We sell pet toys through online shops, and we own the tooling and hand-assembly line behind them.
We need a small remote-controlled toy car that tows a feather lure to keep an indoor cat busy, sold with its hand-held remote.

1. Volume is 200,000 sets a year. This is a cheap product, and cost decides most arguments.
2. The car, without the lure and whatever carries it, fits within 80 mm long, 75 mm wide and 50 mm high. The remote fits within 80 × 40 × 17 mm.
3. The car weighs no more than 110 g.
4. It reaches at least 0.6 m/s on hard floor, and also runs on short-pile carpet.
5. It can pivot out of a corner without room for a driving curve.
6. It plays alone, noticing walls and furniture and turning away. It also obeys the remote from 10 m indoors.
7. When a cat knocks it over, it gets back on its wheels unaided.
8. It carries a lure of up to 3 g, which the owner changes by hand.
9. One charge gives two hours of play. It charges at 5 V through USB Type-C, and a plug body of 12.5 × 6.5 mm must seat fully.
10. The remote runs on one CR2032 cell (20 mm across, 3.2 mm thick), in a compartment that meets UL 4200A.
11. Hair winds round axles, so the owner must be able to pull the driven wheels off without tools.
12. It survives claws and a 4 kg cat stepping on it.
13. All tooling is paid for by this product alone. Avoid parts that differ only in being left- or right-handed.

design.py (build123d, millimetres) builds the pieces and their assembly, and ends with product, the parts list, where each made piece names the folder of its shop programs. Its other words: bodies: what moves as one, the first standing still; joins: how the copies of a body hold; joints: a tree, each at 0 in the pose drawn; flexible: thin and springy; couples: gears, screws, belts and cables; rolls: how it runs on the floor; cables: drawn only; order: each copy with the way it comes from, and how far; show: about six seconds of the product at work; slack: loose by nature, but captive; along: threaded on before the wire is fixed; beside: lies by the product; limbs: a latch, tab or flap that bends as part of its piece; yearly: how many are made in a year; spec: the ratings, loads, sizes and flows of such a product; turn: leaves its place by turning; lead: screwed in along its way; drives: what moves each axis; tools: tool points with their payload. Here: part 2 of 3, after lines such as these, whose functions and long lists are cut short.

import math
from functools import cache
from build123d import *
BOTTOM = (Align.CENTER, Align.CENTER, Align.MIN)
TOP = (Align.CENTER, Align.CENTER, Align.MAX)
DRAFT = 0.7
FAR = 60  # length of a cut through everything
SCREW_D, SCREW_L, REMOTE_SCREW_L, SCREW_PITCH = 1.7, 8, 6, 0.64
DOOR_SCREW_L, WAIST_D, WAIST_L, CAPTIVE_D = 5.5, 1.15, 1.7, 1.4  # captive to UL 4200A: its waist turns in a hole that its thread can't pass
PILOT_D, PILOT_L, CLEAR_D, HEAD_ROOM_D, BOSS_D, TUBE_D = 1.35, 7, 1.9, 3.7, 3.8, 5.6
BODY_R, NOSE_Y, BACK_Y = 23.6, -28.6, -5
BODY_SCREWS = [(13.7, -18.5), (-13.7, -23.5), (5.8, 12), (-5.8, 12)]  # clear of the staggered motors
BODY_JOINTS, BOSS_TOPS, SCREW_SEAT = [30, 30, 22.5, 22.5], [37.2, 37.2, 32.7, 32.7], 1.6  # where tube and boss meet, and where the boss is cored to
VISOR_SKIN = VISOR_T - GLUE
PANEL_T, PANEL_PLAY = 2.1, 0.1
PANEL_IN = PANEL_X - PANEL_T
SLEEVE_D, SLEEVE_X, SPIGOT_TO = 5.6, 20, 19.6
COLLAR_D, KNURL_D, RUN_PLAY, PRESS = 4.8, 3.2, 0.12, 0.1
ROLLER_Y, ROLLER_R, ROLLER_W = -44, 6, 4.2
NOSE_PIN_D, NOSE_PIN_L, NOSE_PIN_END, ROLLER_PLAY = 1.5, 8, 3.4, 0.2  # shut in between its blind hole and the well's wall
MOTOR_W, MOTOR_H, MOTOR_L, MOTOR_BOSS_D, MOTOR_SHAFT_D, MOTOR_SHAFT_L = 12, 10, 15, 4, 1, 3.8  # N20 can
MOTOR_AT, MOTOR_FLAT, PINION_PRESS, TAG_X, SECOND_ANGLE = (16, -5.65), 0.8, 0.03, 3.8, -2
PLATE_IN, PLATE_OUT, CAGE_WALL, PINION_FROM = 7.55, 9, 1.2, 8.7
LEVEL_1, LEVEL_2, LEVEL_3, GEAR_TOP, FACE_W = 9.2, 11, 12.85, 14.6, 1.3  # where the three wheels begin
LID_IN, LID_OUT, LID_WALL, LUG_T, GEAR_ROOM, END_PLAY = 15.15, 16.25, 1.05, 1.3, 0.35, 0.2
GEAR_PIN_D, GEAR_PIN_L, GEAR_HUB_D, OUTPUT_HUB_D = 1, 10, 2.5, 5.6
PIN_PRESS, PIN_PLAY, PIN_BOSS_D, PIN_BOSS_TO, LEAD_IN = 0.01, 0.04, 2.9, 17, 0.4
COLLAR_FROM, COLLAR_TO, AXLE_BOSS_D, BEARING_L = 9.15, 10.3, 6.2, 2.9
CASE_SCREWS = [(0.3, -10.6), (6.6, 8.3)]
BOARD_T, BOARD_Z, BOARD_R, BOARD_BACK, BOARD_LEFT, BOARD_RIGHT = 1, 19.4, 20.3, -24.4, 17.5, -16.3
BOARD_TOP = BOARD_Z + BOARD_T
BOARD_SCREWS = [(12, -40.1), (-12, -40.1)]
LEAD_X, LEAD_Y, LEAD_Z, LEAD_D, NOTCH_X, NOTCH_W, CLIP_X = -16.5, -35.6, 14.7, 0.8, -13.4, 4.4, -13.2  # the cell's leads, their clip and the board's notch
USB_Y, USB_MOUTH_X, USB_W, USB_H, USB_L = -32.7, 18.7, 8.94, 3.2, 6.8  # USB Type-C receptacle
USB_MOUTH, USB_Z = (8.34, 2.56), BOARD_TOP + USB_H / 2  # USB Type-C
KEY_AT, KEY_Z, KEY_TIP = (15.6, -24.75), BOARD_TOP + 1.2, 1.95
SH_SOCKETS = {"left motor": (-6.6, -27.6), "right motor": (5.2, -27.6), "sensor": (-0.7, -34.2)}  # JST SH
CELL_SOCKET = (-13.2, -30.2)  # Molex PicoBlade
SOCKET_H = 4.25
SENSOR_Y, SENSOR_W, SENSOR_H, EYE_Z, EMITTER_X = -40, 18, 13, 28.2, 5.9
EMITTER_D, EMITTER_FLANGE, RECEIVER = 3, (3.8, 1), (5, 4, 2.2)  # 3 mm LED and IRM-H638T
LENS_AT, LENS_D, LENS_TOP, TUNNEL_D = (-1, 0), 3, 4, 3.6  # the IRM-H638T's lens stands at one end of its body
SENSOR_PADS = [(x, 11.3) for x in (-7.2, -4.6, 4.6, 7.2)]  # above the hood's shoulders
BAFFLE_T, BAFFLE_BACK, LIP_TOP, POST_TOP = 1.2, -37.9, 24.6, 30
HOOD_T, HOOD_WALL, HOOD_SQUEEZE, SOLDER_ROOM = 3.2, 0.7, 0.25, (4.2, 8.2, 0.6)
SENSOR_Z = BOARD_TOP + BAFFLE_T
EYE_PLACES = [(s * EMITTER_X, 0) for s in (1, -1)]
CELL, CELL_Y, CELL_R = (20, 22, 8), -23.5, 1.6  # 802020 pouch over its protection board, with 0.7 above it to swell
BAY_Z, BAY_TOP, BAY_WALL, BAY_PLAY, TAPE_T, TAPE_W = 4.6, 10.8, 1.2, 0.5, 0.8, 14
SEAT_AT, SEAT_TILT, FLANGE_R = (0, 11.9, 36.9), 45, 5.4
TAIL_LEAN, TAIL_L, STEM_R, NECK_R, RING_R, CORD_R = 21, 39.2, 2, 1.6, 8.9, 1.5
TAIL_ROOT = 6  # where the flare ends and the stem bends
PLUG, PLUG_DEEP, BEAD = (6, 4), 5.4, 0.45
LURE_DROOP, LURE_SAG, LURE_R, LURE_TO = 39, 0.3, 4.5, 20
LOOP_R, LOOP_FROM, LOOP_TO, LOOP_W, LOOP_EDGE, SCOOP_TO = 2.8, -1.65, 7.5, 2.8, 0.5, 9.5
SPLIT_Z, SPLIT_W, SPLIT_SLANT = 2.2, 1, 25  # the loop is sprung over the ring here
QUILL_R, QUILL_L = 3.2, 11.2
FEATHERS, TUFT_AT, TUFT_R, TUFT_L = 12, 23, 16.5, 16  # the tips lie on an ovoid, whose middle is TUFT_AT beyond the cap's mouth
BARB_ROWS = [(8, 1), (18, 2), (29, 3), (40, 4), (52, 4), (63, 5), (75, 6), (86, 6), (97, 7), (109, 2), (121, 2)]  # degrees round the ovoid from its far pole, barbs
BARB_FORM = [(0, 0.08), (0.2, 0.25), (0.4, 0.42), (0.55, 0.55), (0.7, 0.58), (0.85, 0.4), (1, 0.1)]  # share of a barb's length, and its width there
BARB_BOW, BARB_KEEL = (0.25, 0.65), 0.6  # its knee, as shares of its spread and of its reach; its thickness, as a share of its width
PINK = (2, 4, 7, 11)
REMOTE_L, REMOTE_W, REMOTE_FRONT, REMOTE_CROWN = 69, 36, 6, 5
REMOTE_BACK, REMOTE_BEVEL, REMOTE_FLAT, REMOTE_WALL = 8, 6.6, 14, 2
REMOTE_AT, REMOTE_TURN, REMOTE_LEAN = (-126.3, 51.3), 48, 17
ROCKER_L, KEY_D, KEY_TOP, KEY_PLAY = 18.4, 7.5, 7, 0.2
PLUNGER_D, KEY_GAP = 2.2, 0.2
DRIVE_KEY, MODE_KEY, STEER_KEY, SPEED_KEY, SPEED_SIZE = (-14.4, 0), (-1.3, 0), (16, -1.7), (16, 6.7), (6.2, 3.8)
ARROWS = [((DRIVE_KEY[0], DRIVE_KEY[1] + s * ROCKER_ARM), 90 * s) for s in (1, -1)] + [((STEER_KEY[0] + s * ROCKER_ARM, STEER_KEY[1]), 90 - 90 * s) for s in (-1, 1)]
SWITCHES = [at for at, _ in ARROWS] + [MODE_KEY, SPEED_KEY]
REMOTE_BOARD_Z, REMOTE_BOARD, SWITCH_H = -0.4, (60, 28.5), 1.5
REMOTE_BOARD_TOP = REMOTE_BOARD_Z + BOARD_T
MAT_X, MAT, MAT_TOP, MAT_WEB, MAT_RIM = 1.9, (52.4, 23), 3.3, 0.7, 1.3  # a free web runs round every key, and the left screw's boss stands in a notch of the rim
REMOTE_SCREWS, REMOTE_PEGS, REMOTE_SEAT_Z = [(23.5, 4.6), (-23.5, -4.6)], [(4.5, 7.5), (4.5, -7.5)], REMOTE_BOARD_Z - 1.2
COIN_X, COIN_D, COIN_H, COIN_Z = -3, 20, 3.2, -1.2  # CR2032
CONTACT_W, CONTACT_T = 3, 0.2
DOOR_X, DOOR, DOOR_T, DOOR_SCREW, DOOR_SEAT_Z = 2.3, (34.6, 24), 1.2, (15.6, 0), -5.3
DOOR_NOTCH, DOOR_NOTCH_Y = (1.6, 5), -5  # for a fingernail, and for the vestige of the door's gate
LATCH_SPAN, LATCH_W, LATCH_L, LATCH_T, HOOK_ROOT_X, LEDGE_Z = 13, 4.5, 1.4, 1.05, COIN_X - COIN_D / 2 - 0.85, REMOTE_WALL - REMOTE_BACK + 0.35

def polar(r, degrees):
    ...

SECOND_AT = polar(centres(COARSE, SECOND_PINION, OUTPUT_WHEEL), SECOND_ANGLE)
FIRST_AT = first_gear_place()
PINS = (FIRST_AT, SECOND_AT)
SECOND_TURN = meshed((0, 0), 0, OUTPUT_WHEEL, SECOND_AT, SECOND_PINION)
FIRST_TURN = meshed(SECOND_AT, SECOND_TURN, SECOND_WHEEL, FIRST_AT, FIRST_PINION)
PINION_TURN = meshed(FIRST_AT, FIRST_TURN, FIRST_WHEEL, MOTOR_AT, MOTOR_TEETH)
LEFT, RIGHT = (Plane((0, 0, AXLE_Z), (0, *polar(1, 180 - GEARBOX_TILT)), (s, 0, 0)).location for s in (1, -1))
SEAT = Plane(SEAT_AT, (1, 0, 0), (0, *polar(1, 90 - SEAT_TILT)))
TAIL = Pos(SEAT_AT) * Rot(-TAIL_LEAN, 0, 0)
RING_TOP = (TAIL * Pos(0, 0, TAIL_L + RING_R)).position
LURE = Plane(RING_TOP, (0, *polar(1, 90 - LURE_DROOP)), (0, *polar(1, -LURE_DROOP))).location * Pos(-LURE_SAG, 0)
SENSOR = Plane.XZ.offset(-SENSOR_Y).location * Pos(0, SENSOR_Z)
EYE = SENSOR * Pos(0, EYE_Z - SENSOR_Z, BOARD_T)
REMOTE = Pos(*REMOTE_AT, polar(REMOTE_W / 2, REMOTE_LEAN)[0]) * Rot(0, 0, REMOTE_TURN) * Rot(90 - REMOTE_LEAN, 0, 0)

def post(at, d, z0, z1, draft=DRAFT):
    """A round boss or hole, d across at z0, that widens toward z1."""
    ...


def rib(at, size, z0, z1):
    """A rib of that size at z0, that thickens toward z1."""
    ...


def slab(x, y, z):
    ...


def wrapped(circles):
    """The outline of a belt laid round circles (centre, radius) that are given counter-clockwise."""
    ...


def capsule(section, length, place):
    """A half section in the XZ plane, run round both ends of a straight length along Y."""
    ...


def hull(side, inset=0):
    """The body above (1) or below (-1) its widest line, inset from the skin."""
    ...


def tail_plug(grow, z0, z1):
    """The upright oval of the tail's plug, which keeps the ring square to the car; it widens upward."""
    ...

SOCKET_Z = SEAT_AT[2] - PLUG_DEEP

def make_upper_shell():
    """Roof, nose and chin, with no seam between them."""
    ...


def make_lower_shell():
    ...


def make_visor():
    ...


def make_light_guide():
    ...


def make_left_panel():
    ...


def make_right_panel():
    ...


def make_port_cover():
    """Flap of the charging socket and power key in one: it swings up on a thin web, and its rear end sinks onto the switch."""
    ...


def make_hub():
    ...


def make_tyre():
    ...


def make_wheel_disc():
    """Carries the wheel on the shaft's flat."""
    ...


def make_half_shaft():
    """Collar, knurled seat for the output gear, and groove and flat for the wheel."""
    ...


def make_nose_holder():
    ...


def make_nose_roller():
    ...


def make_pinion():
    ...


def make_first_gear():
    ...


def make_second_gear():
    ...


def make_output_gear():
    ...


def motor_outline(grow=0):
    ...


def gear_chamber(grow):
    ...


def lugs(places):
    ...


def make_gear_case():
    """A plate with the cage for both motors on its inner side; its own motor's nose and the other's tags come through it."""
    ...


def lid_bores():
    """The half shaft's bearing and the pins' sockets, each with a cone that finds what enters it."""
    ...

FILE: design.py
def make_gear_cover():
    with BuildPart() as p:
        with BuildSketch(Plane.XY.offset(PLATE_OUT)):
            add(gear_chamber(LID_WALL))
        extrude(amount=LID_OUT - PLATE_OUT, taper=DRAFT)
        fillet(p.faces().sort_by(Axis.Z)[-1].edges(), 1.7)
        with BuildSketch(Plane.XY.offset(PLATE_OUT)):
            add(lugs(CASE_SCREWS))
            with Locations(CASE_SCREWS):
                Circle(CLEAR_D / 2, mode=Mode.SUBTRACT)
        extrude(amount=LUG_T)
        with BuildSketch(Plane.XY.offset(PLATE_OUT)):
            add(gear_chamber(0))
        extrude(amount=LID_IN - PLATE_OUT, taper=DRAFT, mode=Mode.SUBTRACT)
        fillet(p.edges().filter_by_position(Axis.Z, LID_IN - 0.01, LID_IN + 0.01), 0.4)
        # Outer bearing of the half shaft, whose spigot carries the body by its side panel, and sockets for the pins
        add(post((0, 0), AXLE_BOSS_D + 0.6, PANEL_IN - PANEL_PLAY, LID_IN + 0.5))
        add(post((0, 0), SLEEVE_D, GEAR_TOP + END_PLAY, SPIGOT_TO, 0))
        add([post(at, PIN_BOSS_D, top + END_PLAY, PIN_BOSS_TO, 0) for at, top in zip(PINS, (LEVEL_3, GEAR_TOP))])
        add(lid_bores(), mode=Mode.SUBTRACT)
        # A stub that keeps the pinion on its flat
        add(post(MOTOR_AT, 1.6, MOTOR_L / 2 + MOTOR_SHAFT_L + 0.3, LID_IN + 0.5))
    return p.part


# ---------------------------------------------------------------- boards and baffle

def main_board_outline():
    wing_x, wing_y = PLATE_OUT + 1.2, KEY_AT[1] + 2.9
    tube_x, tube_y = BODY_SCREWS[1][0] + TUBE_D / 2 + 1.3, BODY_SCREWS[1][1] - TUBE_D / 2 - 0.5
    with BuildSketch() as s:
        with BuildLine():
            nose = [(x, NOSE_Y - math.sqrt(BOARD_R ** 2 - x * x)) for x in (BOARD_RIGHT, 0, BOARD_LEFT)]
            ThreePointArc(nose)
            Polyline(nose[2], (BOARD_LEFT, wing_y), (wing_x, wing_y), (wing_x, BOARD_BACK), (tube_x, BOARD_BACK), (tube_x, tube_y), (BOARD_RIGHT, tube_y), nose[0])
        make_face()
        # The cell's leads rise through this notch
        with Locations((NOTCH_X, LEAD_Y)):
            Rectangle(FAR, NOTCH_W, align=(Align.MAX, Align.CENTER), mode=Mode.SUBTRACT)
        fillet(s.vertices(), 0.8)
    return s.sketch


def sensor_board_outline():
    with BuildSketch() as s:
        RectangleRounded(SENSOR_W, SENSOR_H, 0.8, align=(Align.CENTER, Align.MIN))
    return s.sketch


def remote_board_outline():
    with BuildSketch() as s:
        SlotOverall(*REMOTE_BOARD)
    return s.sketch


def board(outline, holes):
    with BuildPart() as p:
        with BuildSketch():
            add(outline)
            with Locations(*holes or [(FAR, FAR)]):
                Circle(CLEAR_D / 2, mode=Mode.SUBTRACT)
        extrude(amount=BOARD_T)
    return p.part


def make_main_board():
    return board(main_board_outline(), BOARD_SCREWS)


def make_sensor_board():
    return board(sensor_board_outline(), [])


def make_remote_board():
    return board(remote_board_outline(), REMOTE_SCREWS + REMOTE_PEGS)


def make_baffle():
    """Carries the sensor board in two slots, and screens the eyes from below."""
    face = SENSOR_Y - BOARD_T
    with BuildPart() as p:
        with BuildSketch(Plane.XY.offset(BOARD_TOP)) as plan:
            with Locations((0, NOSE_Y)):
                Circle(BOARD_R)
            with Locations((0, BAFFLE_BACK)):
                Rectangle(2 * BOARD_SCREWS[0][0] + BOSS_D, FAR, align=(Align.CENTER, Align.MAX), mode=Mode.INTERSECT)
            fillet(plan.vertices().group_by(Axis.Y)[0], 4)
            with Locations(BOARD_SCREWS):
                Circle(CLEAR_D / 2, mode=Mode.SUBTRACT)
        extrude(amount=BAFFLE_T)
        for s in (1, -1):
            add(rib((s * (SENSOR_W / 2 + 0.2), face + BOARD_T / 2), (2, 3.3), POST_TOP, SENSOR_Z))
        add(rib((0, face + BOARD_T / 2), (SENSOR_W + 0.1, BOARD_T + 0.1), SENSOR_Z, POST_TOP), mode=Mode.SUBTRACT)
        # The slots' front lips end under the hood
        add(slab((-FAR, FAR), (-FAR, face), (LIP_TOP, FAR)), mode=Mode.SUBTRACT)
    return p.part


def hood_bores():
    """Room for each eye and its solder, and its tunnel, which grips only the emitters."""
    with BuildPart() as p:
        with Locations(EYE_PLACES):
            Cylinder(EMITTER_FLANGE[0] / 2 + 0.05, EMITTER_FLANGE[1] + 0.1, align=BOTTOM)
            Cylinder((EMITTER_D - PRESS) / 2, FAR / 4, align=BOTTOM)
        Box(*(v + 0.1 for v in RECEIVER), align=BOTTOM)
        Box(*SOLDER_ROOM, align=BOTTOM)
        with Locations(LENS_AT):
            Cylinder(TUNNEL_D / 2, FAR / 4, align=BOTTOM)
    return p.part


def make_eye_hood():
    """Shuts each emitter and the receiver into a black tunnel of its own, from the board to the visor, on which the soft lips are pressed. Z points ahead."""
    with BuildPart() as p:
        with BuildSketch():
            SlotCenterToCenter(2 * EMITTER_X, EMITTER_FLANGE[0] + 2)
            RectangleRounded(RECEIVER[0] + 2 * HOOD_WALL, SOLDER_ROOM[1] + 2 * HOOD_WALL, HOOD_WALL)
        extrude(amount=HOOD_T)
        with BuildSketch():
            with Locations(EYE_PLACES[0]):
                Circle(EMITTER_D / 2 + HOOD_WALL)
            # The receiver's tunnel shares a wall with the nearer emitter's
            add(wrapped([(LENS_AT, TUNNEL_D / 2 + HOOD_WALL), (EYE_PLACES[1], EMITTER_D / 2 + HOOD_WALL)]))
        extrude(amount=FAR / 4)
        add(hull(1, VISOR_SKIN - HOOD_SQUEEZE).moved(EYE.inverse()), mode=Mode.INTERSECT)
        add(hood_bores(), mode=Mode.SUBTRACT)
    return p.part


# ---------------------------------------------------------------- tail and lure

def make_tail():
    """Z runs up the stem from the middle of the seat; the ring lies in the XZ plane."""
    skew, neck = SEAT_TILT - TAIL_LEAN, TAIL_L - RING_R
    flare = [(0.4, 1, FLANGE_R), (1, 0.95, 4.3), (1.8, 0.75, 3.2), (3, 0.4, 2.45), (4.4, 0.1, 2.1), (TAIL_ROOT, 0, STEM_R)]  # height, share of the skew, radius
    fork = [(-4, NECK_R, NECK_R), (-2.8, 1.8, 1.55), (-1.6, 2.5, 1.45), (-0.5, 3.8, 1.25), (0.5, 5, 0.6)]  # height, half width, half depth
    seat = Plane.XY.rotated((-skew, 0, 0))
    with BuildPart() as p:
        with BuildSketch(seat):
            Circle(FLANGE_R)
        extrude(amount=flare[0][0])
        for z, share, r in flare:
            with BuildSketch(Plane.XY.rotated((-skew * share, 0, 0)).offset(z)):
                Circle(r)
        loft()
        with Locations((0, 0, flare[-1][0])):
            Cone(STEM_R, NECK_R, neck + fork[0][0] - flare[-1][0], align=BOTTOM)
        for z, wide, deep in fork:
            with BuildSketch(Plane.XY.offset(neck + z)):
                Ellipse(wide, deep)
        loft()
        with Locations(Pos(0, 0, TAIL_L) * Rot(90, 0, 0) * Rot(0, 0, 90)):
            Torus(RING_R, CORD_R)
        add(tail_root().moved(TAIL.inverse()))
    return p.part


def tail_root():
    """The plug, with a barb at each end of its oval, in the car's frame."""
    with BuildPart() as p:
        add(tail_plug(0.03, SOCKET_Z, SEAT_AT[2] + PLUG[1]))
        split(bisect_by=SEAT.offset(0.2), keep=Keep.BOTTOM)
        with BuildSketch(Plane((0, SEAT_AT[1], SOCKET_Z))):
            SlotOverall(PLUG[0] + 2 * BEAD, PLUG[1] - BEAD)
        extrude(amount=-2, taper=22)
    return p.part


def quill_bore(beyond=0):
    """The quills' blind seat."""
    return post((0, 0), 2 * QUILL_R, LURE_TO - QUILL_L, LURE_TO + beyond)


def make_lure_cap():
    """A round-nosed barrel, scooped from both sides into a loop. Z runs from the ring's cord down the cap; the loop lies in the XZ plane."""
    nose = LOOP_FROM + LOOP_R
    with BuildPart() as p:
        with BuildSketch(Plane.XY.offset(nose)):
            Circle(LURE_R)
        extrude(amount=LURE_TO - nose)
        with BuildSketch(Plane.XY.offset(nose)):
            Circle(LURE_R)
            split(bisect_by=Plane.YZ)
        revolve(axis=Axis((0, 0, nose), (0, 1, 0)), revolution_arc=180)
        fillet(p.edges().sort_by(Axis.Z)[-1], LOOP_EDGE)
        with BuildSketch(Plane.YZ):
            with BuildLine():
                flank = Bezier((LOOP_W / 2, nose - LURE_R - 1), (LOOP_W / 2, nose + LOOP_R), (LURE_R + 1, SCOOP_TO + 1.5), weights=[1, 2, 1])
                Polyline(flank @ 1, (LURE_R + 1, nose - LURE_R - 1), flank @ 0)
            make_face()
            mirror(about=Plane.YZ)
        extrude(amount=2 * LURE_R, both=True, mode=Mode.SUBTRACT)
        with BuildSketch(Plane.XZ):
            with Locations((0, (LOOP_FROM + LOOP_TO) / 2)):
                SlotOverall(LOOP_TO - LOOP_FROM, 2 * LOOP_R, rotation=90)
        extrude(amount=LURE_R, both=True, taper=-2, mode=Mode.SUBTRACT)
        fillet([e for e in p.edges() if abs(e.center().Y) > LOOP_W / 4 and e.center().Z < SCOOP_TO + 1 and e.length > 1], LOOP_EDGE)
        # The split's lips are round, so that the ring's cord wedges them apart
        with BuildSketch(Plane.XZ):
            with Locations(Pos(-(LURE_R + LOOP_R) / 2, SPLIT_Z) * Rot(0, 0, -SPLIT_SLANT)):
                lip = LURE_R - LOOP_R + 0.4
                Rectangle(2 * lip, SPLIT_W + lip)
                with GridLocations(0, SPLIT_W + 2 * lip, 1, 2):
                    Circle(lip, mode=Mode.SUBTRACT)
        extrude(amount=LURE_R, both=True, mode=Mode.SUBTRACT)
        add(quill_bore(), mode=Mode.SUBTRACT)
    return p.part


def barb(row, turn, length):
    """A keeled barb that leaves the cap's mouth steeply, and curls outward toward its row on the ovoid."""
    along, across = polar(1, row)
    root, tip = Vector(0.5 + (QUILL_R - 0.6) * row / BARB_ROWS[-1][0], 0, LURE_TO), Vector(TUFT_R * across, 0, LURE_TO + TUFT_AT + TUFT_L * along)
    knee = root + Vector(BARB_BOW[0] * (tip.X - root.X), 0, BARB_BOW[1] * (tip.Z - root.Z))
    spine = Edge.make_bezier(root, knee, tip).rotate(Axis.Z, turn)
    with BuildPart() as p:
        for share, wide in BARB_FORM:
            with BuildSketch(Plane(spine @ (share * length), polar(1, turn + 90), spine % (share * length))):
                Polygon((-wide / 2, 0), (wide / 2, 0), (0, BARB_KEEL * wide), align=None)
        loft(ruled=True)
    return p.part


def make_feather():
    """One dyed plume: its quill end packed into a sector of the cap, its barbs of uneven length fanning out."""
    sector = 360 / FEATHERS - 0.4
    places = [(row, sector * (k + 0.5) / count) for row, count in BARB_ROWS for k in range(count)]
    with BuildPart() as p:
        with BuildSketch(Plane.XZ):
            Polygon((0.05, LURE_TO - QUILL_L), (QUILL_R - 0.02, LURE_TO - QUILL_L), (QUILL_R + 0.11, LURE_TO + 0.3), (0.05, LURE_TO + 2), align=None)
        revolve(axis=Axis.Z, revolution_arc=sector)
        add([barb(row, turn, 1 - 0.015 * (n * 4 % 9)) for n, (row, turn) in enumerate(places)])
    return p.part


# ---------------------------------------------------------------- remote

@cache
def pebble(side, inset=0):
    """The remote in front of (1) or behind (-1) its seam, inset from the skin."""
    r = REMOTE_W / 2 - inset
    with BuildSketch(Plane.XZ) as section:
        with BuildLine():
            if side > 0:
                h, flat = REMOTE_FRONT - inset, REMOTE_CROWN
                Bezier((r, 0), (r - 0.2, h), (flat, h), weights=[1, 1.2, 1])
            else:
                h, flat, lean = inset - REMOTE_BACK, REMOTE_FLAT - inset, math.tan(math.radians(REMOTE_LEAN))
                knee = (r - (REMOTE_BEVEL - inset) * lean, inset - REMOTE_BEVEL)
                Line((r, 0), knee)
                Bezier(knee, (r + h * lean, h), (flat, h))
            Polyline((flat, h), (0, h), (0, 0), (r, 0))
        make_face()
    return capsule(section.sketch.face(), REMOTE_L - REMOTE_W, Rot(0, 0, 90))


def remote_band(outer, inner, high):
    with BuildPart() as p:
        with BuildSketch():
            SlotOverall(REMOTE_L - 2 * outer, REMOTE_W - 2 * outer)
            SlotOverall(REMOTE_L - 2 * inner, REMOTE_W - 2 * inner, mode=Mode.SUBTRACT)
        extrude(amount=high)
    return p.part


def remote_rebate():
    return remote_band(REMOTE_WALL / 2 + 0.05, 2 * REMOTE_WALL, 1)


def key_outlines(grow):
    with BuildSketch() as s:
        with Locations(Pos(DRIVE_KEY) * Rot(0, 0, 90), Pos(STEER_KEY)):
            SlotOverall(ROCKER_L + 2 * grow, KEY_D + 2 * grow)
        with Locations(MODE_KEY):
            Circle(KEY_D / 2 + grow)
        with Locations(SPEED_KEY):
            SlotOverall(SPEED_SIZE[0] + 2 * grow, SPEED_SIZE[1] + 2 * grow)
    return s.sketch


def mat_rim():
    with BuildSketch() as s:
        with Locations((MAT_X, 0)):
            RectangleRounded(*MAT, 9)
            RectangleRounded(MAT[0] - 2 * MAT_RIM, MAT[1] - 2 * MAT_RIM, 9 - MAT_RIM, mode=Mode.SUBTRACT)
    return s.sketch


def make_remote_front():
    with BuildPart() as p:
        add(pebble(1))
        add(pebble(1, REMOTE_WALL), mode=Mode.SUBTRACT)
        # Rebate, bosses, and the land that bears on the key mat's rim
        add(remote_rebate(), mode=Mode.SUBTRACT)
        add([post(at, BOSS_D, REMOTE_BOARD_TOP, REMOTE_FRONT) & pebble(1, REMOTE_WALL / 2) for at in REMOTE_SCREWS])
        add(Solid.extrude(mat_rim().face().moved(Pos(0, 0, MAT_TOP)), (0, 0, 2)) & pebble(1, REMOTE_WALL / 2))
        # Two pegs, a light press in mat and board, keep both in place while the back goes on
        for at in REMOTE_PEGS:
            add(post(at, CLEAR_D + PRESS, REMOTE_BOARD_Z + 0.3, REMOTE_FRONT - REMOTE_WALL / 2, 0))
            with Locations((*at, REMOTE_BOARD_Z)):
                Cone(CLEAR_D / 2 - 0.3, (CLEAR_D + PRESS) / 2, 0.3, align=BOTTOM)
        add([post(at, PILOT_D, REMOTE_BOARD_TOP, REMOTE_SEAT_Z + REMOTE_SCREW_L + 0.55, 0) for at in REMOTE_SCREWS], mode=Mode.SUBTRACT)
        with BuildSketch(Plane.XY.offset(MAT_TOP)):
            add(key_outlines(KEY_PLAY))
        extrude(amount=KEY_TOP, mode=Mode.SUBTRACT)
    return p.part


def door_outline(grow):
    with BuildSketch() as s:
        with Locations((DOOR_X, 0)):
            RectangleRounded(DOOR[0] + 2 * grow, DOOR[1] + 2 * grow, 4 + grow)
    return s.sketch


def back_hollows():
    """What is open from behind: the door's rebate and notch, its screw's seat and the two screw wells."""
    with BuildPart() as p:
        with BuildSketch(Plane.XY.offset(DOOR_T - REMOTE_BACK)):
            add(door_outline(0.15))
            with Locations((DOOR_X + DOOR[0] / 2, DOOR_NOTCH_Y)):
                RectangleRounded(*DOOR_NOTCH, 0.5)
        extrude(amount=-FAR / 4)
        add(post(DOOR_SCREW, TUBE_D + 0.3, DOOR_SEAT_Z, -REMOTE_BACK))
        add([post(at, HEAD_ROOM_D, REMOTE_SEAT_Z, -FAR / 4) for at in REMOTE_SCREWS])
    return p.part


def make_remote_back():
    floor = REMOTE_WALL - REMOTE_BACK
    with BuildPart() as p:
        add(pebble(-1))
        add(pebble(-1, REMOTE_WALL), mode=Mode.SUBTRACT)
        add(remote_band(REMOTE_WALL / 2 + 0.15, REMOTE_WALL - 0.02, 0.8))
        add([post(at, TUBE_D, REMOTE_BOARD_Z, floor - 0.5) for at in REMOTE_SCREWS])
        add([post((x, -y), 2.4, REMOTE_BOARD_Z, floor - 0.5) for x, y in REMOTE_SCREWS])
        with BuildSketch(Plane.XY.offset(floor - 0.5)):
            add(door_outline(1.2))
        extrude(amount=0.7)
        add([post(DOOR_SCREW, TUBE_D + 2.3, DOOR_SEAT_Z + 1, floor - 0.5), post(DOOR_SCREW, BOSS_D, REMOTE_BOARD_Z, floor)])
        add(back_hollows(), mode=Mode.SUBTRACT)
        with BuildSketch(Plane.XY.offset(-REMOTE_BACK)):
            with Locations((COIN_X, 0)):
                RectangleRounded(COIN_D + 2, COIN_D + 2, 3)
            with Locations(REMOTE_SCREWS):
                Circle(CLEAR_D / 2)
            with Locations(DOOR_SCREW):
                Circle(PILOT_D / 2)
        extrude(amount=REMOTE_BACK, mode=Mode.SUBTRACT)
    return p.part


def door_screw_well():
    return post(DOOR_SCREW, HEAD_ROOM_D, DOOR_SEAT_Z - 1.1, -REMOTE_BACK)


def make_battery_door():
    """Two hooks go under the back's ledge at one end, and its captive screw locks the other."""
    inside, root, top = DOOR_T - REMOTE_BACK, HOOK_ROOT_X, LEDGE_Z + LATCH_T
    with BuildPart() as p:
        with BuildSketch(Plane.XY.offset(-REMOTE_BACK)):
            add(door_outline(0))
        extrude(amount=DOOR_T)
        add(post(DOOR_SCREW, TUBE_D, DOOR_SEAT_Z, inside))
        add(door_screw_well(), mode=Mode.SUBTRACT)
        add(post(DOOR_SCREW, CAPTIVE_D, -REMOTE_BACK, 0, 0), mode=Mode.SUBTRACT)
        with BuildSketch(Plane.XZ.offset(-LATCH_SPAN / 2), Plane.XZ.offset(LATCH_SPAN / 2 - LATCH_W)):
            Polygon((root, inside), (root + LATCH_T, inside), (root + LATCH_T, top), (root - LATCH_L + 0.3, top), (root - LATCH_L, top - 0.3), (root - LATCH_L, LEDGE_Z), (root, LEDGE_Z), align=None)
        extrude(amount=LATCH_W)
    return p.part


def make_key_mat():
    with BuildPart() as p:
        with BuildSketch(Plane.XY.offset(MAT_TOP)):
            add(key_outlines(0))
        extrude(amount=KEY_TOP - MAT_TOP)
        fillet(p.edges().group_by(Axis.Z)[-1], 0.7)
        # The notch across each rocker, and its arrows
        with BuildSketch(Plane.XY.offset(KEY_TOP)):
            with Locations(Pos(DRIVE_KEY) * Rot(0, 0, 90), Pos(STEER_KEY)):
                Rectangle(0.5, KEY_D + 1)
        extrude(amount=-0.9, mode=Mode.SUBTRACT)
        with BuildSketch(Plane.XY.offset(KEY_TOP)):
            with Locations([Pos(at) * Rot(0, 0, way) for at, way in ARROWS]):
                Polygon((1.3, 0), (-0.7, 1.7), (-0.7, -1.7), align=None)
        extrude(amount=-0.25, mode=Mode.SUBTRACT)
        # Web, rim and plungers
        with BuildSketch(Plane.XY.offset(MAT_TOP)):
            add(Face(mat_rim().face().outer_wire()))
        extrude(amount=-MAT_WEB)
        with BuildSketch(Plane.XY.offset(MAT_TOP)):
            add(mat_rim())
        extrude(amount=REMOTE_BOARD_TOP - MAT_TOP)
        add([post(at, PLUNGER_D, REMOTE_BOARD_TOP + SWITCH_H + KEY_GAP, MAT_TOP) for at in SWITCHES])
        add([post(at, BOSS_D, REMOTE_BOARD_TOP, MAT_TOP) for at in REMOTE_PEGS])
        add([post(at, d, REMOTE_BOARD_TOP, MAT_TOP, 0) for d, places in ((BOSS_D + 0.4, REMOTE_SCREWS), (CLEAR_D, REMOTE_PEGS)) for at in places], mode=Mode.SUBTRACT)
    return p.part


# ---------------------------------------------------------------- bought parts

def make_screw(length, waist=0):
    with BuildPart() as p:
        with BuildSketch(Plane.XZ):
            Polygon((0, -length), (0.15, -length), (SCREW_D / 2, 1.35 - length), (SCREW_D / 2, 0), (1.6, 0), (1.6, 0.8), (1.1, 1.4), (0, 1.4), align=None)
            if waist:
                with Locations((WAIST_D / 2, 0)):
                    Rectangle(SCREW_D, waist, align=(Align.MIN, Align.MAX), mode=Mode.SUBTRACT)
        revolve(axis=Axis.Z)
        with BuildSketch(Plane.XY.offset(1.4)):
            Rectangle(1.8, 0.4)
            Rectangle(0.4, 1.8)
        extrude(amount=-0.7, mode=Mode.SUBTRACT)
    return p.part


def make_pin(d, length):
    with BuildPart() as p:
        Cylinder(d / 2, length, align=BOTTOM)
        chamfer(p.edges().filter_by(GeomType.CIRCLE), d / 10)
    return p.part

def make_motor():
    with BuildPart() as p:
        with BuildSketch():
            add(motor_outline())
        extrude(amount=MOTOR_L / 2, both=True)
        add([post((0, 0), MOTOR_BOSS_D, 0, MOTOR_L / 2 + 0.8, 0), post((0, 0), 4.8, 0, -MOTOR_L / 2 - 1.1, 0)])
        with Locations(*[(s * TAG_X, 0, -MOTOR_L / 2) for s in (1, -1)]):
            Box(0.3, 1.5, 2.6, align=TOP)
        add(post((0, 0), MOTOR_SHAFT_D + 0.04, -MOTOR_L / 2, MOTOR_L, 0), mode=Mode.SUBTRACT)
    return p.part


def make_motor_rotor():
    with BuildPart() as p:
        add(post((0, 0), MOTOR_SHAFT_D, 0.05 - MOTOR_L / 2, MOTOR_L / 2 + MOTOR_SHAFT_L, 0))
        add(slab((MOTOR_FLAT - MOTOR_SHAFT_D / 2, 1), (-1, 1), (PINION_FROM, FAR)), mode=Mode.SUBTRACT)
    return p.part


def make_pouch_cell():
    with BuildPart() as p:
        Box(*CELL, align=BOTTOM)
        fillet(p.edges().filter_by(Axis.Y) + p.edges().filter_by(Axis.X).group_by(Axis.Z)[-1], CELL_R)
    return p.part


def make_foam_tape():
    """Runs under the cell and up both its ends."""
    with BuildPart() as p:
        Box(TAPE_W, CELL[1] + 2 * TAPE_T, BAY_TOP - BAY_Z, align=BOTTOM)
        with Locations((0, 0, TAPE_T)):
            Box(*CELL, align=BOTTOM, mode=Mode.SUBTRACT)
    return p.part


def make_usb_socket():
    with BuildPart() as p:
        with BuildSketch(Plane.YZ):
            RectangleRounded(USB_W, USB_H, 1.3)
        extrude(amount=-USB_L)
        with BuildSketch(Plane.YZ):
            RectangleRounded(*USB_MOUTH, 1.2)
        extrude(amount=-6.2, mode=Mode.SUBTRACT)
        add(slab((-USB_L, -1.3), (-3.35, 3.35), (-0.35, 0.35)))
    return p.part


def make_socket(width, depth):
    """A top-entry header; the slot in one wall keys the plug."""
    with BuildPart() as p:
        Box(width, depth, SOCKET_H, align=BOTTOM)
        with Locations((0, 0, 1.2)):
            Box(width - 1, depth - 1, SOCKET_H, align=BOTTOM, mode=Mode.SUBTRACT)
            Box(0.8, depth, SOCKET_H, align=(Align.CENTER, Align.MIN, Align.MIN), mode=Mode.SUBTRACT)
    return p.part


def make_plug(width, depth):
    with BuildPart() as p:
        with Locations((0, 0, 1.2)):
            Box(width - 0.96, depth - 1, SOCKET_H - 1.2, align=BOTTOM)
            Box(0.7, depth / 2, SOCKET_H - 1.2, align=(Align.CENTER, Align.MIN, Align.MIN))
        with Locations((0, 0, SOCKET_H)):
            Box(width, depth - 1, 1.2, align=BOTTOM)
    return p.part


def make_power_switch():
    with BuildPart() as p:
        Box(2.5, 3, 1.2, align=BOTTOM)
        add(slab((0, KEY_TIP), (-0.85, 0.85), (0.3, 1.1)))
    return p.part


def make_key_switch():
    with BuildPart() as p:
        Box(2.9, 3.9, SWITCH_H - 0.4, align=BOTTOM)
        Cylinder(0.9, SWITCH_H, align=BOTTOM)
    return p.part


def make_emitter():
    with BuildPart() as p:
        Cylinder(EMITTER_D / 2, 5.3, align=BOTTOM)
        fillet(p.edges().sort_by(Axis.Z)[-1], 1.4)
        Cylinder(EMITTER_FLANGE[0] / 2, EMITTER_FLANGE[1], align=BOTTOM)
    return p.part


def make_receiver():
    with BuildPart() as p:
        Box(*RECEIVER, align=BOTTOM)
        with Locations((*LENS_AT, LENS_TOP)):
            Sphere(LENS_D / 2, align=TOP)
    return p.part


def make_coin_holder():
    with BuildPart() as p:
        with BuildSketch():
            Circle(COIN_D / 2 + 1)
            Rectangle(FAR, 16, mode=Mode.INTERSECT)
        extrude(amount=COIN_Z - COIN_H - REMOTE_BOARD_Z)
        Box(28.4, 7, 3, align=TOP)
        add(post((0, 0), COIN_D + 0.3, COIN_Z - REMOTE_BOARD_Z, -REMOTE_BACK, 0), mode=Mode.SUBTRACT)
        with Locations((COIN_D / 2 + 0.3, 0, COIN_Z - COIN_H - REMOTE_BOARD_Z)):
            Box(1.4, 3, 0.5, align=TOP)
        # Channels for the two contacts
        Box(FAR, CONTACT_W, REMOTE_BOARD_Z - COIN_Z, align=TOP, mode=Mode.SUBTRACT)
        with Locations((-COIN_D / 2, 0)):
            Box(1.2, CONTACT_W, REMOTE_BACK, align=TOP, mode=Mode.SUBTRACT)
    return p.part


def make_contact(pole):
    """The holder's spring leaf under the cell (-1), or its clip over the cell's rim (1)."""
    pad, near, far, half = -pole * 15.8, COIN_Z - REMOTE_BOARD_Z, COIN_Z - COIN_H - REMOTE_BOARD_Z, CONTACT_T / 2
    bends = [(6, -half), (1.5, near - 0.1), (-1, near - 0.1)] if pole < 0 else [(-COIN_D / 2 - 0.3, -half), (-COIN_D / 2 - 0.3, far - 0.15), (0.9 - COIN_D / 2, far)]
    with BuildPart() as p:
        with BuildSketch(Plane.XZ):
            with BuildLine():
                FilletPolyline((pad, -half), *bends, radius=0.3)
            trace(line_width=CONTACT_T)
        extrude(amount=CONTACT_W / 2, both=True)
    return p.part


def make_coin_cell():
    with BuildPart() as p:
        Cylinder(COIN_D / 2, COIN_H, align=TOP)
        chamfer(p.edges().filter_by(GeomType.CIRCLE), 0.3)
    return p.part


SH2, SH4, PICO = (4, 2.9), (6, 2.9), (4.25, 3.2)
SIDES = (LEFT, RIGHT)
UPWARD = Rot(180, 0, 0)

if __name__ == "__main__":
    case, lid, motor, rotor, pinion = make_gear_case(), make_gear_cover(), make_motor(), make_motor_rotor(), make_pinion()
    first, second, output, shaft, hub, disc, tyre = make_first_gear(), make_second_gear(), make_output_gear(), make_half_shaft(), make_hub(), make_wheel_disc(), make_tyre()
    screw, gear_pin, feather, emitter, key_switch = make_screw(SCREW_L), make_pin(GEAR_PIN_D, GEAR_PIN_L), make_feather(), make_emitter(), make_key_switch()
    motor_socket, motor_plug = make_socket(*SH2), make_plug(*SH2)
    motor_sockets = [Pos(*SH_SOCKETS[name], BOARD_TOP) for name in ("left motor", "right motor")]
    assembly = Compound(children=[
        Pos(0, 0, 0) * make_lower_shell(),  # Lower shell-1
        Pos(0, 0, 0) * make_upper_shell(),  # Upper shell-1
        Pos(0, 0, 0) * make_visor(),  # Visor-1
        Pos(0, 0, 0) * make_light_guide(),  # Light guide-1
        Pos(0, 0, 0) * make_left_panel(),  # Left panel-1
        Pos(0, 0, 0) * make_right_panel(),  # Right panel-1
        Pos(0, 0, 0) * make_port_cover(),  # Port cover-1
        *[Pos(*at, z - SCREW_SEAT) * UPWARD * screw for at, z in zip(BODY_SCREWS, BODY_JOINTS)],  # Body screw
        Pos(0, 0, 0) * make_nose_holder(),  # Nose holder-1
        Pos(0, ROLLER_Y, ROLLER_R) * Rot(0, 90, 0) * make_nose_roller(),  # Nose roller-1
        Pos(NOSE_PIN_END, ROLLER_Y, ROLLER_R) * Rot(0, -90, 0) * make_pin(NOSE_PIN_D, NOSE_PIN_L),  # Nose pin-1
        *[side * case for side in SIDES],  # Gear case
        *[side * lid for side in SIDES],  # Gear cover
        *[side * Pos(*at, PLATE_OUT + LUG_T) * screw for side in SIDES for at in CASE_SCREWS],  # Gearbox screw
        *[side * Pos(MOTOR_AT) * motor for side in SIDES],  # Motor
        *[side * Pos(MOTOR_AT) * Rot(0, 0, PINION_TURN) * rotor for side in SIDES],  # Motor rotor
        *[side * Pos(MOTOR_AT) * Rot(0, 0, PINION_TURN) * pinion for side in SIDES],  # Pinion
        *[side * Pos(*at, PLATE_IN) * gear_pin for side in SIDES for at in PINS],  # Gear pin
        *[side * Pos(FIRST_AT) * Rot(0, 0, FIRST_TURN) * first for side in SIDES],  # First gear
        *[side * Pos(SECOND_AT) * Rot(0, 0, SECOND_TURN) * second for side in SIDES],  # Second gear
        *[side * output for side in SIDES],  # Output gear
        *[side * shaft for side in SIDES],  # Half shaft
        *[side * hub for side in SIDES],  # Hub
        *[side * disc for side in SIDES],  # Wheel disc
        *[side * tyre for side in SIDES],  # Tyre
        Pos(0, CELL_Y, BAY_Z) * make_foam_tape(),  # Foam tape-1
        Pos(0, CELL_Y, BAY_Z + TAPE_T) * make_pouch_cell(),  # Pouch cell-1
        Pos(0, 0, BOARD_Z) * make_main_board(),  # Main board-1
        Pos(USB_MOUTH_X, USB_Y, USB_Z) * make_usb_socket(),  # USB socket-1
        Pos(*KEY_AT, BOARD_TOP) * make_power_switch(),  # Power switch-1
        *[place * motor_socket for place in motor_sockets],  # Motor socket
        *[place * motor_plug for place in motor_sockets],  # Motor plug
        Pos(*SH_SOCKETS["sensor"], BOARD_TOP) * make_socket(*SH4),  # Sensor socket-1
        Pos(*SH_SOCKETS["sensor"], BOARD_TOP) * make_plug(*SH4),  # Sensor plug-1
        Pos(*CELL_SOCKET, BOARD_TOP) * make_socket(*PICO),  # Cell socket-1
        Pos(*CELL_SOCKET, BOARD_TOP) * make_plug(*PICO),  # Cell plug-1
        Pos(0, 0, 0) * make_baffle(),  # Baffle-1
        *[Pos(*at, SENSOR_Z) * screw for at in BOARD_SCREWS],  # Board screw
        SENSOR * make_sensor_board(),  # Sensor board-1
        *[EYE * Pos(at) * emitter for at in EYE_PLACES],  # Infrared emitter
        EYE * make_receiver(),  # Infrared receiver-1
        EYE * make_eye_hood(),  # Eye hood-1
        TAIL * make_tail(),  # Tail-1
        LURE * make_lure_cap(),  # Lure cap-1
        *[LURE * Rot(0, 0, 360 * k / FEATHERS) * feather for k in range(FEATHERS) if k not in PINK],  # Blue feather
        *[LURE * Rot(0, 0, 360 * k / FEATHERS) * feather for k in PINK],  # Pink feather
        REMOTE * make_remote_front(),  # Remote front-1
        REMOTE * make_remote_back(),  # Remote back-1
        REMOTE * make_key_mat(),  # Key mat-1
        REMOTE * Pos(0, 0, REMOTE_BOARD_Z) * make_remote_board(),  # Remote board-1
        *[REMOTE * Pos(*at, REMOTE_BOARD_TOP) * key_switch for at in SWITCHES],  # Key switch
        REMOTE * Pos(COIN_X, 0, REMOTE_BOARD_Z) * make_coin_holder(),  # Coin cell holder-1
        REMOTE * Pos(COIN_X, 0, REMOTE_BOARD_Z) * make_contact(1),  # Plus contact-1
        REMOTE * Pos(COIN_X, 0, REMOTE_BOARD_Z) * make_contact(-1),  # Minus contact-1
        REMOTE * Pos(COIN_X, 0, COIN_Z - COIN_H) * UPWARD * make_coin_cell(),  # Coin cell-1
        *[REMOTE * Pos(*at, REMOTE_SEAT_Z) * UPWARD * make_screw(REMOTE_SCREW_L) for at in REMOTE_SCREWS],  # Remote screw
        REMOTE * make_battery_door(),  # Battery door-1
        REMOTE * Pos(*DOOR_SCREW, DOOR_SEAT_Z - 1.1) * UPWARD * make_screw(DOOR_SCREW_L, WAIST_L),  # Door screw-1
    ])


# ---------------------------------------------------------------- the product

def copies(name, count):
    return [f"{name}-{k + 1}" for k in range(count)]


def spot(frame, *point):
    return list((frame * Pos(*point)).position)


def way(frame, *direction):
    return list(Vector(spot(frame, *direction)) - frame.position)


def made(folder, material, finish):
    return {"folder": folder, "material": material, "finish": finish}


def unit(name, finish, grams, material="PA6"):
    return {"bought": name, "finish": finish, "material": material, "grams": grams}


def put(names, direction, travel):
    return {"put": names if isinstance(names, list) else [names], "from": list(direction), "travel": travel}


def lead(colour, *points, d=0.7):
    """A wire in the chassis through (place, direction) pairs."""
    return {"d": d, "finish": f"{colour} plastic", "through": [["chassis", list(at), list(along)] for at, along in points]}


WHITE, GREY, PALE, ORANGE, BLACK = "#f2f2f0 plastic", "#9c9899 plastic", "#b4b3b6 plastic", "#f26a35 rubber", "#141416 plastic"
UP, DOWN, AHEAD, ASTERN = (0, 0, 1), (0, 0, -1), (0, -1, 0), (0, 1, 0)
FACE, BACK = way(REMOTE, 0, 0, 1), way(REMOTE, 0, 0, -1)
PLUMES = copies("Blue feather", FEATHERS - len(PINK)) + copies("Pink feather", len(PINK))
HOLDER, HOLDER_PARTS = "coin cell holder Keystone 1058", ["Coin cell holder-1", "Plus contact-1", "Minus contact-1"]
REMOTE_PARTS = ["Remote front-1", "Remote back-1", "Key mat-1", "Remote board-1", *copies("Key switch", len(SWITCHES)), *HOLDER_PARTS, "Coin cell-1",
                *copies("Remote screw", 2), "Battery door-1", "Door screw-1"]
MAIN_SOCKETS = ["USB socket-1", "Power switch-1", *copies("Motor socket", 2), "Sensor socket-1", "Cell socket-1"]
PLUGS = [("Motor plug-1", "Motor socket-1"), ("Motor plug-2", "Motor socket-2"), ("Sensor plug-1", "Sensor socket-1"), ("Cell plug-1", "Cell socket-1")]
EYES = [*copies("Infrared emitter", 2), "Infrared receiver-1"]
MOTOR = "N20 brushed DC motor 3.7 V, 12000 rpm, 0.45 A stalled, with a D-cut shaft and 100 nF across its tags"
SCREW = {"bought": f"TAPPING {SCREW_D}x{SCREW_L}"}
TRAINS = [("left", 1, LEFT, (1, 0, 0)), ("right", 2, RIGHT, (-1, 0, 0))]


def train_bodies(side, n):
    return {f"{side} wheel": [f"Half shaft-{n}", f"Output gear-{n}", f"Hub-{n}", f"Wheel disc-{n}", f"Tyre-{n}"],
            f"{side} second gear": [f"Second gear-{n}"], f"{side} first gear": [f"First gear-{n}"], f"{side} rotor": [f"Motor rotor-{n}", f"Pinion-{n}"]}


def gear_pins(n):
    return [f"Gear pin-{2 * n - 1}", f"Gear pin-{2 * n}"]


def train_steps(n, out):
    return [put(f"First gear-{n}", out, 12), put(f"Second gear-{n}", out, 12), put(f"@axle {n}", out, 22),
            put(f"Gear cover-{n}", out, 25), put([f"Gearbox screw-{2 * n - 1}", f"Gearbox screw-{2 * n}"], out, 15)]


def into_plug(at, offset, rise=2.5):
    """The last stretch of a wire: down into its place in a plug."""
    return [((at[0] + offset, at[1], PLUG_TOP + rise), DOWN), ((at[0] + offset, at[1], PLUG_TOP), DOWN)]


def tag(frame, side):
    return spot(frame, MOTOR_AT[0] + side * TAG_X, MOTOR_AT[1], -WIRE_X)


def cell_lead(colour, side):
    """From the cell's protection board through the clip, up the board's notch and over into the plug."""
    y, pin, bend = LEAD_Y + side * LEAD_D / 2, -0.6 * side, 3 * LEAD_D
    over = Vector(CELL_SOCKET[0] + pin - LEAD_X, CELL_SOCKET[1] - y)
    return lead(colour, ((-3, y + 2.6, BAY_Z + TAPE_T + CELL[2]), (-1, -0.3, 0.4)), ((-CELL[0] / 2, y, LEAD_Z + 0.1), (-1, 0, 0)), ((LEAD_X + bend, y, LEAD_Z), (-1, 0, 0)),
                ((LEAD_X, y, LEAD_Z + bend), UP), ((LEAD_X, y, PLUG_TOP), UP), (Vector(LEAD_X, y, PLUG_TOP + over.length / 2) + over / 2, over), into_plug(CELL_SOCKET, pin)[1], d=LEAD_D)


PLUG_TOP, WIRE_X = BOARD_TOP + SOCKET_H + 1.2, PLATE_OUT + 0.7

# Rails and loads:
#   VBUS  5 V, 0.2 A from the USB Type-C socket to the TP4057 charger
#   VBAT  3.7 V, 0.15 A running and 0.44 A (1.8 C) with both motors stalled, from the protected cell by the red and black AWG 28 pair and a 0.5 A resettable fuse
#         to the two motor bridges, the regulator and the three lamps; about 10 uA when switched off
#   3V0   3.0 V, 20 mA from the MCP1700 to the nRF52810 radio controller
#   LOOK  3.0 V, 1 mA from a high-side switch to the infrared receiver, which is dead while the car is off
#   PULSE 3.0 V at 38 kHz from a second switch, 1.9 mA an emitter; both go by the four-core sensor lead, with ground and the receiver's answer
#   Motors: each from a bridge of four MOSFETs by an AWG 30 pair. One input high drives, both high brake by shorting the motor, both low let it coast; the controller coasts 10 us between states
#         It reads both sense resistors, cuts each pulse at LIMIT_AMPS (0.22 A, 0.4 W), and stops after a stall of one second
#   Starts, stops and reversals: the controller ramps the motors' voltage over START_RAMP, which keeps the nose down; only the kick that rights the car skips the ramp
#   Play alone: the controller holds the wheels to 250 rpm, so that a ramped stop ends within reach of the eyes
#   Lamps: red, green and blue, 3 to 5 mA each, sunk by controller outputs
#   Power key and vibration switch: controller inputs; the key stops the car, and resistors then hold both bridges off
#   Charger: its outputs for charging and for full are controller inputs; they set the lamp, and either keeps the motors off
#   Remote: 3 V, 8 mA from its CR2032 to its own nRF52810
CABLES = [
    lead("red", (tag(LEFT, 1), AHEAD), ((-WIRE_X, -22, 33.7), AHEAD), *into_plug(SH_SOCKETS["left motor"], 0.5)),
    lead("black", (tag(LEFT, -1), (0, -1, 0.2)), ((-WIRE_X, -22, 32), AHEAD), *into_plug(SH_SOCKETS["left motor"], -0.5, 1)),
    lead("red", (tag(RIGHT, 1), (0, -0.5, 1)), ((WIRE_X - 0.9, -24, 30.8), (-0.6, -0.8, 0.1)), *into_plug(SH_SOCKETS["right motor"], 0.5, 1)),
    lead("black", (tag(RIGHT, -1), (0, -0.5, 1)), ((WIRE_X, -17, 27.5), (0, -0.6, 1)), ((WIRE_X - 1.5, -23.5, 33), (-0.6, -0.8, 0)), *into_plug(SH_SOCKETS["right motor"], -0.5)),
    *[cell_lead(colour, side) for colour, side in (("red", 1), ("black", -1))],
    *[lead(colour, (spot(SENSOR, *pad, 0), ASTERN), *into_plug(SH_SOCKETS["sensor"], k - 1.5, 1.5), d=0.6) for k, (colour, pad) in enumerate(zip(("red", "black", "yellow", "blue"), SENSOR_PADS))],
]

product = {
    "name": "Remote-controlled cat toy car",
    "yearly": 200000,
    "pieces": {
        "Lower shell": made("lower_shell", "ABS", WHITE),
        "Upper shell": made("upper_shell", "ABS", WHITE),
        "Visor": made("visor", "PC", BLACK),  # black to the eye, clear at 940 nm
        "Light guide": made("light_guide", "PC", "clear"),
        "Left panel": made("left_panel", "ABS", GREY),
        "Right panel": made("right_panel", "ABS", GREY),
        "Port cover": made("port_cover", "silicone", ORANGE),
        "Nose holder": made("nose_holder", "ABS", PALE),
        "Nose roller": made("nose_roller", "acetal (POM)", "#3c3c3c plastic"),
        "Gear case": made("gear_case", "PBT-GF30", "#d8d8d2 plastic"),
        "Gear cover": made("gear_cover", "PBT-GF30", "#d8d8d2 plastic"),
        "Pinion": made("pinion", "PA6", "#e8dfc0 plastic"),
        "First gear": made("first_gear", "PA6", "#e8dfc0 plastic"),
        "Second gear": made("second_gear", "acetal (POM)", WHITE),
        "Output gear": made("output_gear", "PA6", "#e8dfc0 plastic"),
        "Half shaft": made("half_shaft", "cold-heading steel C10C", "nickel"),
        "Hub": made("hub", "ABS", WHITE),
        "Wheel disc": made("wheel_disc", "ABS", GREY),
        "Tyre": made("tyre", "silicone", ORANGE),
        "Main board": made("main_board", "FR4", "green"),
        "Sensor board": made("sensor_board", "FR4", "green"),
        "Baffle": made("baffle", "ABS", BLACK),
        "Eye hood": made("eye_hood", "silicone", "black rubber"),  # filled with carbon black, so opaque at 940 nm
        "Tail": made("tail", "TPU", "#a9a7ab rubber"),
        "Lure cap": made("lure_cap", "PA6", PALE),
        "Remote front": made("remote_front", "ABS", WHITE),
        "Remote back": made("remote_back", "ABS", WHITE),
        "Battery door": made("battery_door", "ABS", WHITE),
        "Key mat": made("key_mat", "silicone", "#969492 rubber"),
        "Remote board": made("remote_board", "FR4", "green"),
        "Body screw": SCREW, "Gearbox screw": SCREW, "Board screw": SCREW,
        "Remote screw": {"bought": f"TAPPING {SCREW_D}x{REMOTE_SCREW_L}"},
        "Door screw": {"bought": f"captive thread-forming screw {SCREW_D} x {DOOR_SCREW_L}, pan head, waisted shank", "finish": "zinc steel", "material": "steel",
                       "threads": [{"male": True, "d": SCREW_D, "pitch": -SCREW_PITCH, "from": [0, 0, -WAIST_L], "to": [0, 0, -DOOR_SCREW_L]}]},
        "Nose pin": {"bought": f"ISO2338 {NOSE_PIN_D}x{NOSE_PIN_L}"},
        "Gear pin": {"bought": f"ISO2338 {GEAR_PIN_D}x{GEAR_PIN_L}"},
        "Motor": unit(MOTOR, "zinc steel", 5.3, "steel"),
        "Motor rotor": unit(MOTOR, "steel", 0.12, "steel"),
        "Pouch cell": unit("lithium polymer pouch 802020, 3.7 V 250 mAh, 0.5 A continuous, 22 long with its protection circuit and thermistor", "aluminium", 6.2, "aluminium"),
        "Foam tape": unit("double-sided foam tape 14 x 34 x 0.8", "black rubber", 0.06, "foam"),
        "USB socket": unit("USB Type-C receptacle GCT USB4125, 6 pins, 5 V 3 A", "nickel", 0.6, "stainless steel 304"),
        "Power switch": unit("side-push tact switch Omron B3U-3000P, 1.6 N", BLACK, 0.03),
        "Motor socket": unit("JST SH header BM02B-SRSS-TB, 1 A", "#e8dfc0 plastic", 0.08),
        "Motor plug": unit("JST SH plug SHR-02V-S-B, 1 A", WHITE, 0.04),
        "Sensor socket": unit("JST SH header BM04B-SRSS-TB, 1 A", "#e8dfc0 plastic", 0.12),
        "Sensor plug": unit("JST SH plug SHR-04V-S-B, 1 A", WHITE, 0.07),
        "Cell socket": unit("Molex PicoBlade header 53047-0210, 2 A", "#e8dfc0 plastic", 0.1),
        "Cell plug": unit("Molex PicoBlade plug 51021-0200, 2 A", WHITE, 0.05),
        "Infrared emitter": unit("infrared emitting diode 3 mm, 940 nm, 20 mA", "clear", 0.12, "PC"),
        "Infrared receiver": unit("infrared receiver Everlight IRM-H638T, 38 kHz", BLACK, 0.1, "PC"),
        "Blue feather": unit("dyed feather plume, 50 long", "#8fd4e6 fabric", 0.08, "fabric"),
        "Pink feather": unit("dyed feather plume, 50 long", "#e9a3d3 fabric", 0.08, "fabric"),
        "Key switch": unit("tact switch Alps SKRK, 3.9 x 2.9 x 1.5, 1.6 N", "nickel", 0.04),
        "Coin cell holder": unit(HOLDER, BLACK, 0.7),
        "Plus contact": unit(HOLDER, "brass", 0.06, "phosphor bronze") | {"flexible": True},
        "Minus contact": unit(HOLDER, "brass", 0.09, "phosphor bronze") | {"flexible": True},
        "Coin cell": unit("lithium coin cell CR2032, 3 V", "nickel", 3, "stainless steel 304"),
    },
    "bodies": {"chassis": ["Lower shell-1"], **train_bodies("left", 1), **train_bodies("right", 2), "nose roller": ["Nose roller-1"], "lure": ["Lure cap-1", *PLUMES]},
    "joins": [
        ["Visor-1", "Upper shell-1", "glue"], ["Light guide-1", "Upper shell-1", "glue"], ["Nose holder-1", "Lower shell-1", "glue"],
        ["Port cover-1", "Left panel-1", "snap"],  # by its strap's head; the flap is held shut by its bung in the socket's mouth
        ["Tail-1", "Upper shell-1", "snap"],
        ["Foam tape-1", "Lower shell-1", "glue"], ["Pouch cell-1", "Foam tape-1", "glue"],
        *[[part, "Main board-1", "solder"] for part in MAIN_SOCKETS],
        *[[plug, socket, "press"] for plug, socket in PLUGS],  # friction latches, which a hand undoes
        *[[eye, "Sensor board-1", "solder"] for eye in EYES],
        *[["Eye hood-1", emitter, "press"] for emitter in EYES[:2]],
        *[[pin, f"Gear case-{n}", "press"] for _, n, _, _ in TRAINS for pin in gear_pins(n)],
        *[join for _, n, _, _ in TRAINS for join in (
            [f"Pinion-{n}", f"Motor rotor-{n}", "press"], [f"Output gear-{n}", f"Half shaft-{n}", "press"], [f"Wheel disc-{n}", f"Half shaft-{n}", "snap"],
            [f"Wheel disc-{n}", f"Hub-{n}", "glue"], [f"Tyre-{n}", f"Hub-{n}", "snap"])],  # a tyre is stretched over its hub's rim and keys
        *[[plume, "Lure cap-1", "glue"] for plume in PLUMES],
        *[[part, "Remote board-1", "solder"] for part in (*copies("Key switch", len(SWITCHES)), *HOLDER_PARTS[1:])], ["Coin cell-1", "Coin cell holder-1", "snap"],
        ["Door screw-1", "Battery door-1", "linked"],  # its thread is turned through the door's eye once; from then on its waist runs loose in it
        ["Remote board-1", "Remote front-1", "press"], ["Key mat-1", "Remote front-1", "press"],  # on two pegs; in use the back and its screws clamp them
    ],
    "joints": [
        *[{"name": f"{side} {name}", "type": "hinge", "on": "chassis", "moves": f"{side} {name}", "at": spot(frame, *at, PLATE_OUT), "axis": [1, 0, 0]}
          for side, _, frame, _ in TRAINS for name, at in (("wheel", (0, 0)), ("second gear", SECOND_AT), ("first gear", FIRST_AT), ("rotor", MOTOR_AT))],
        {"name": "nose roller", "type": "hinge", "on": "chassis", "moves": "nose roller", "at": [0, ROLLER_Y, ROLLER_R], "axis": [1, 0, 0]},
        # The loop hangs in the ring like a link of a chain, and can slide round it too
        {"name": "lure", "type": "ball", "on": "stem", "moves": "lure", "at": list(RING_TOP), "axis": [1, 0, 0], "slack": True},
    ],
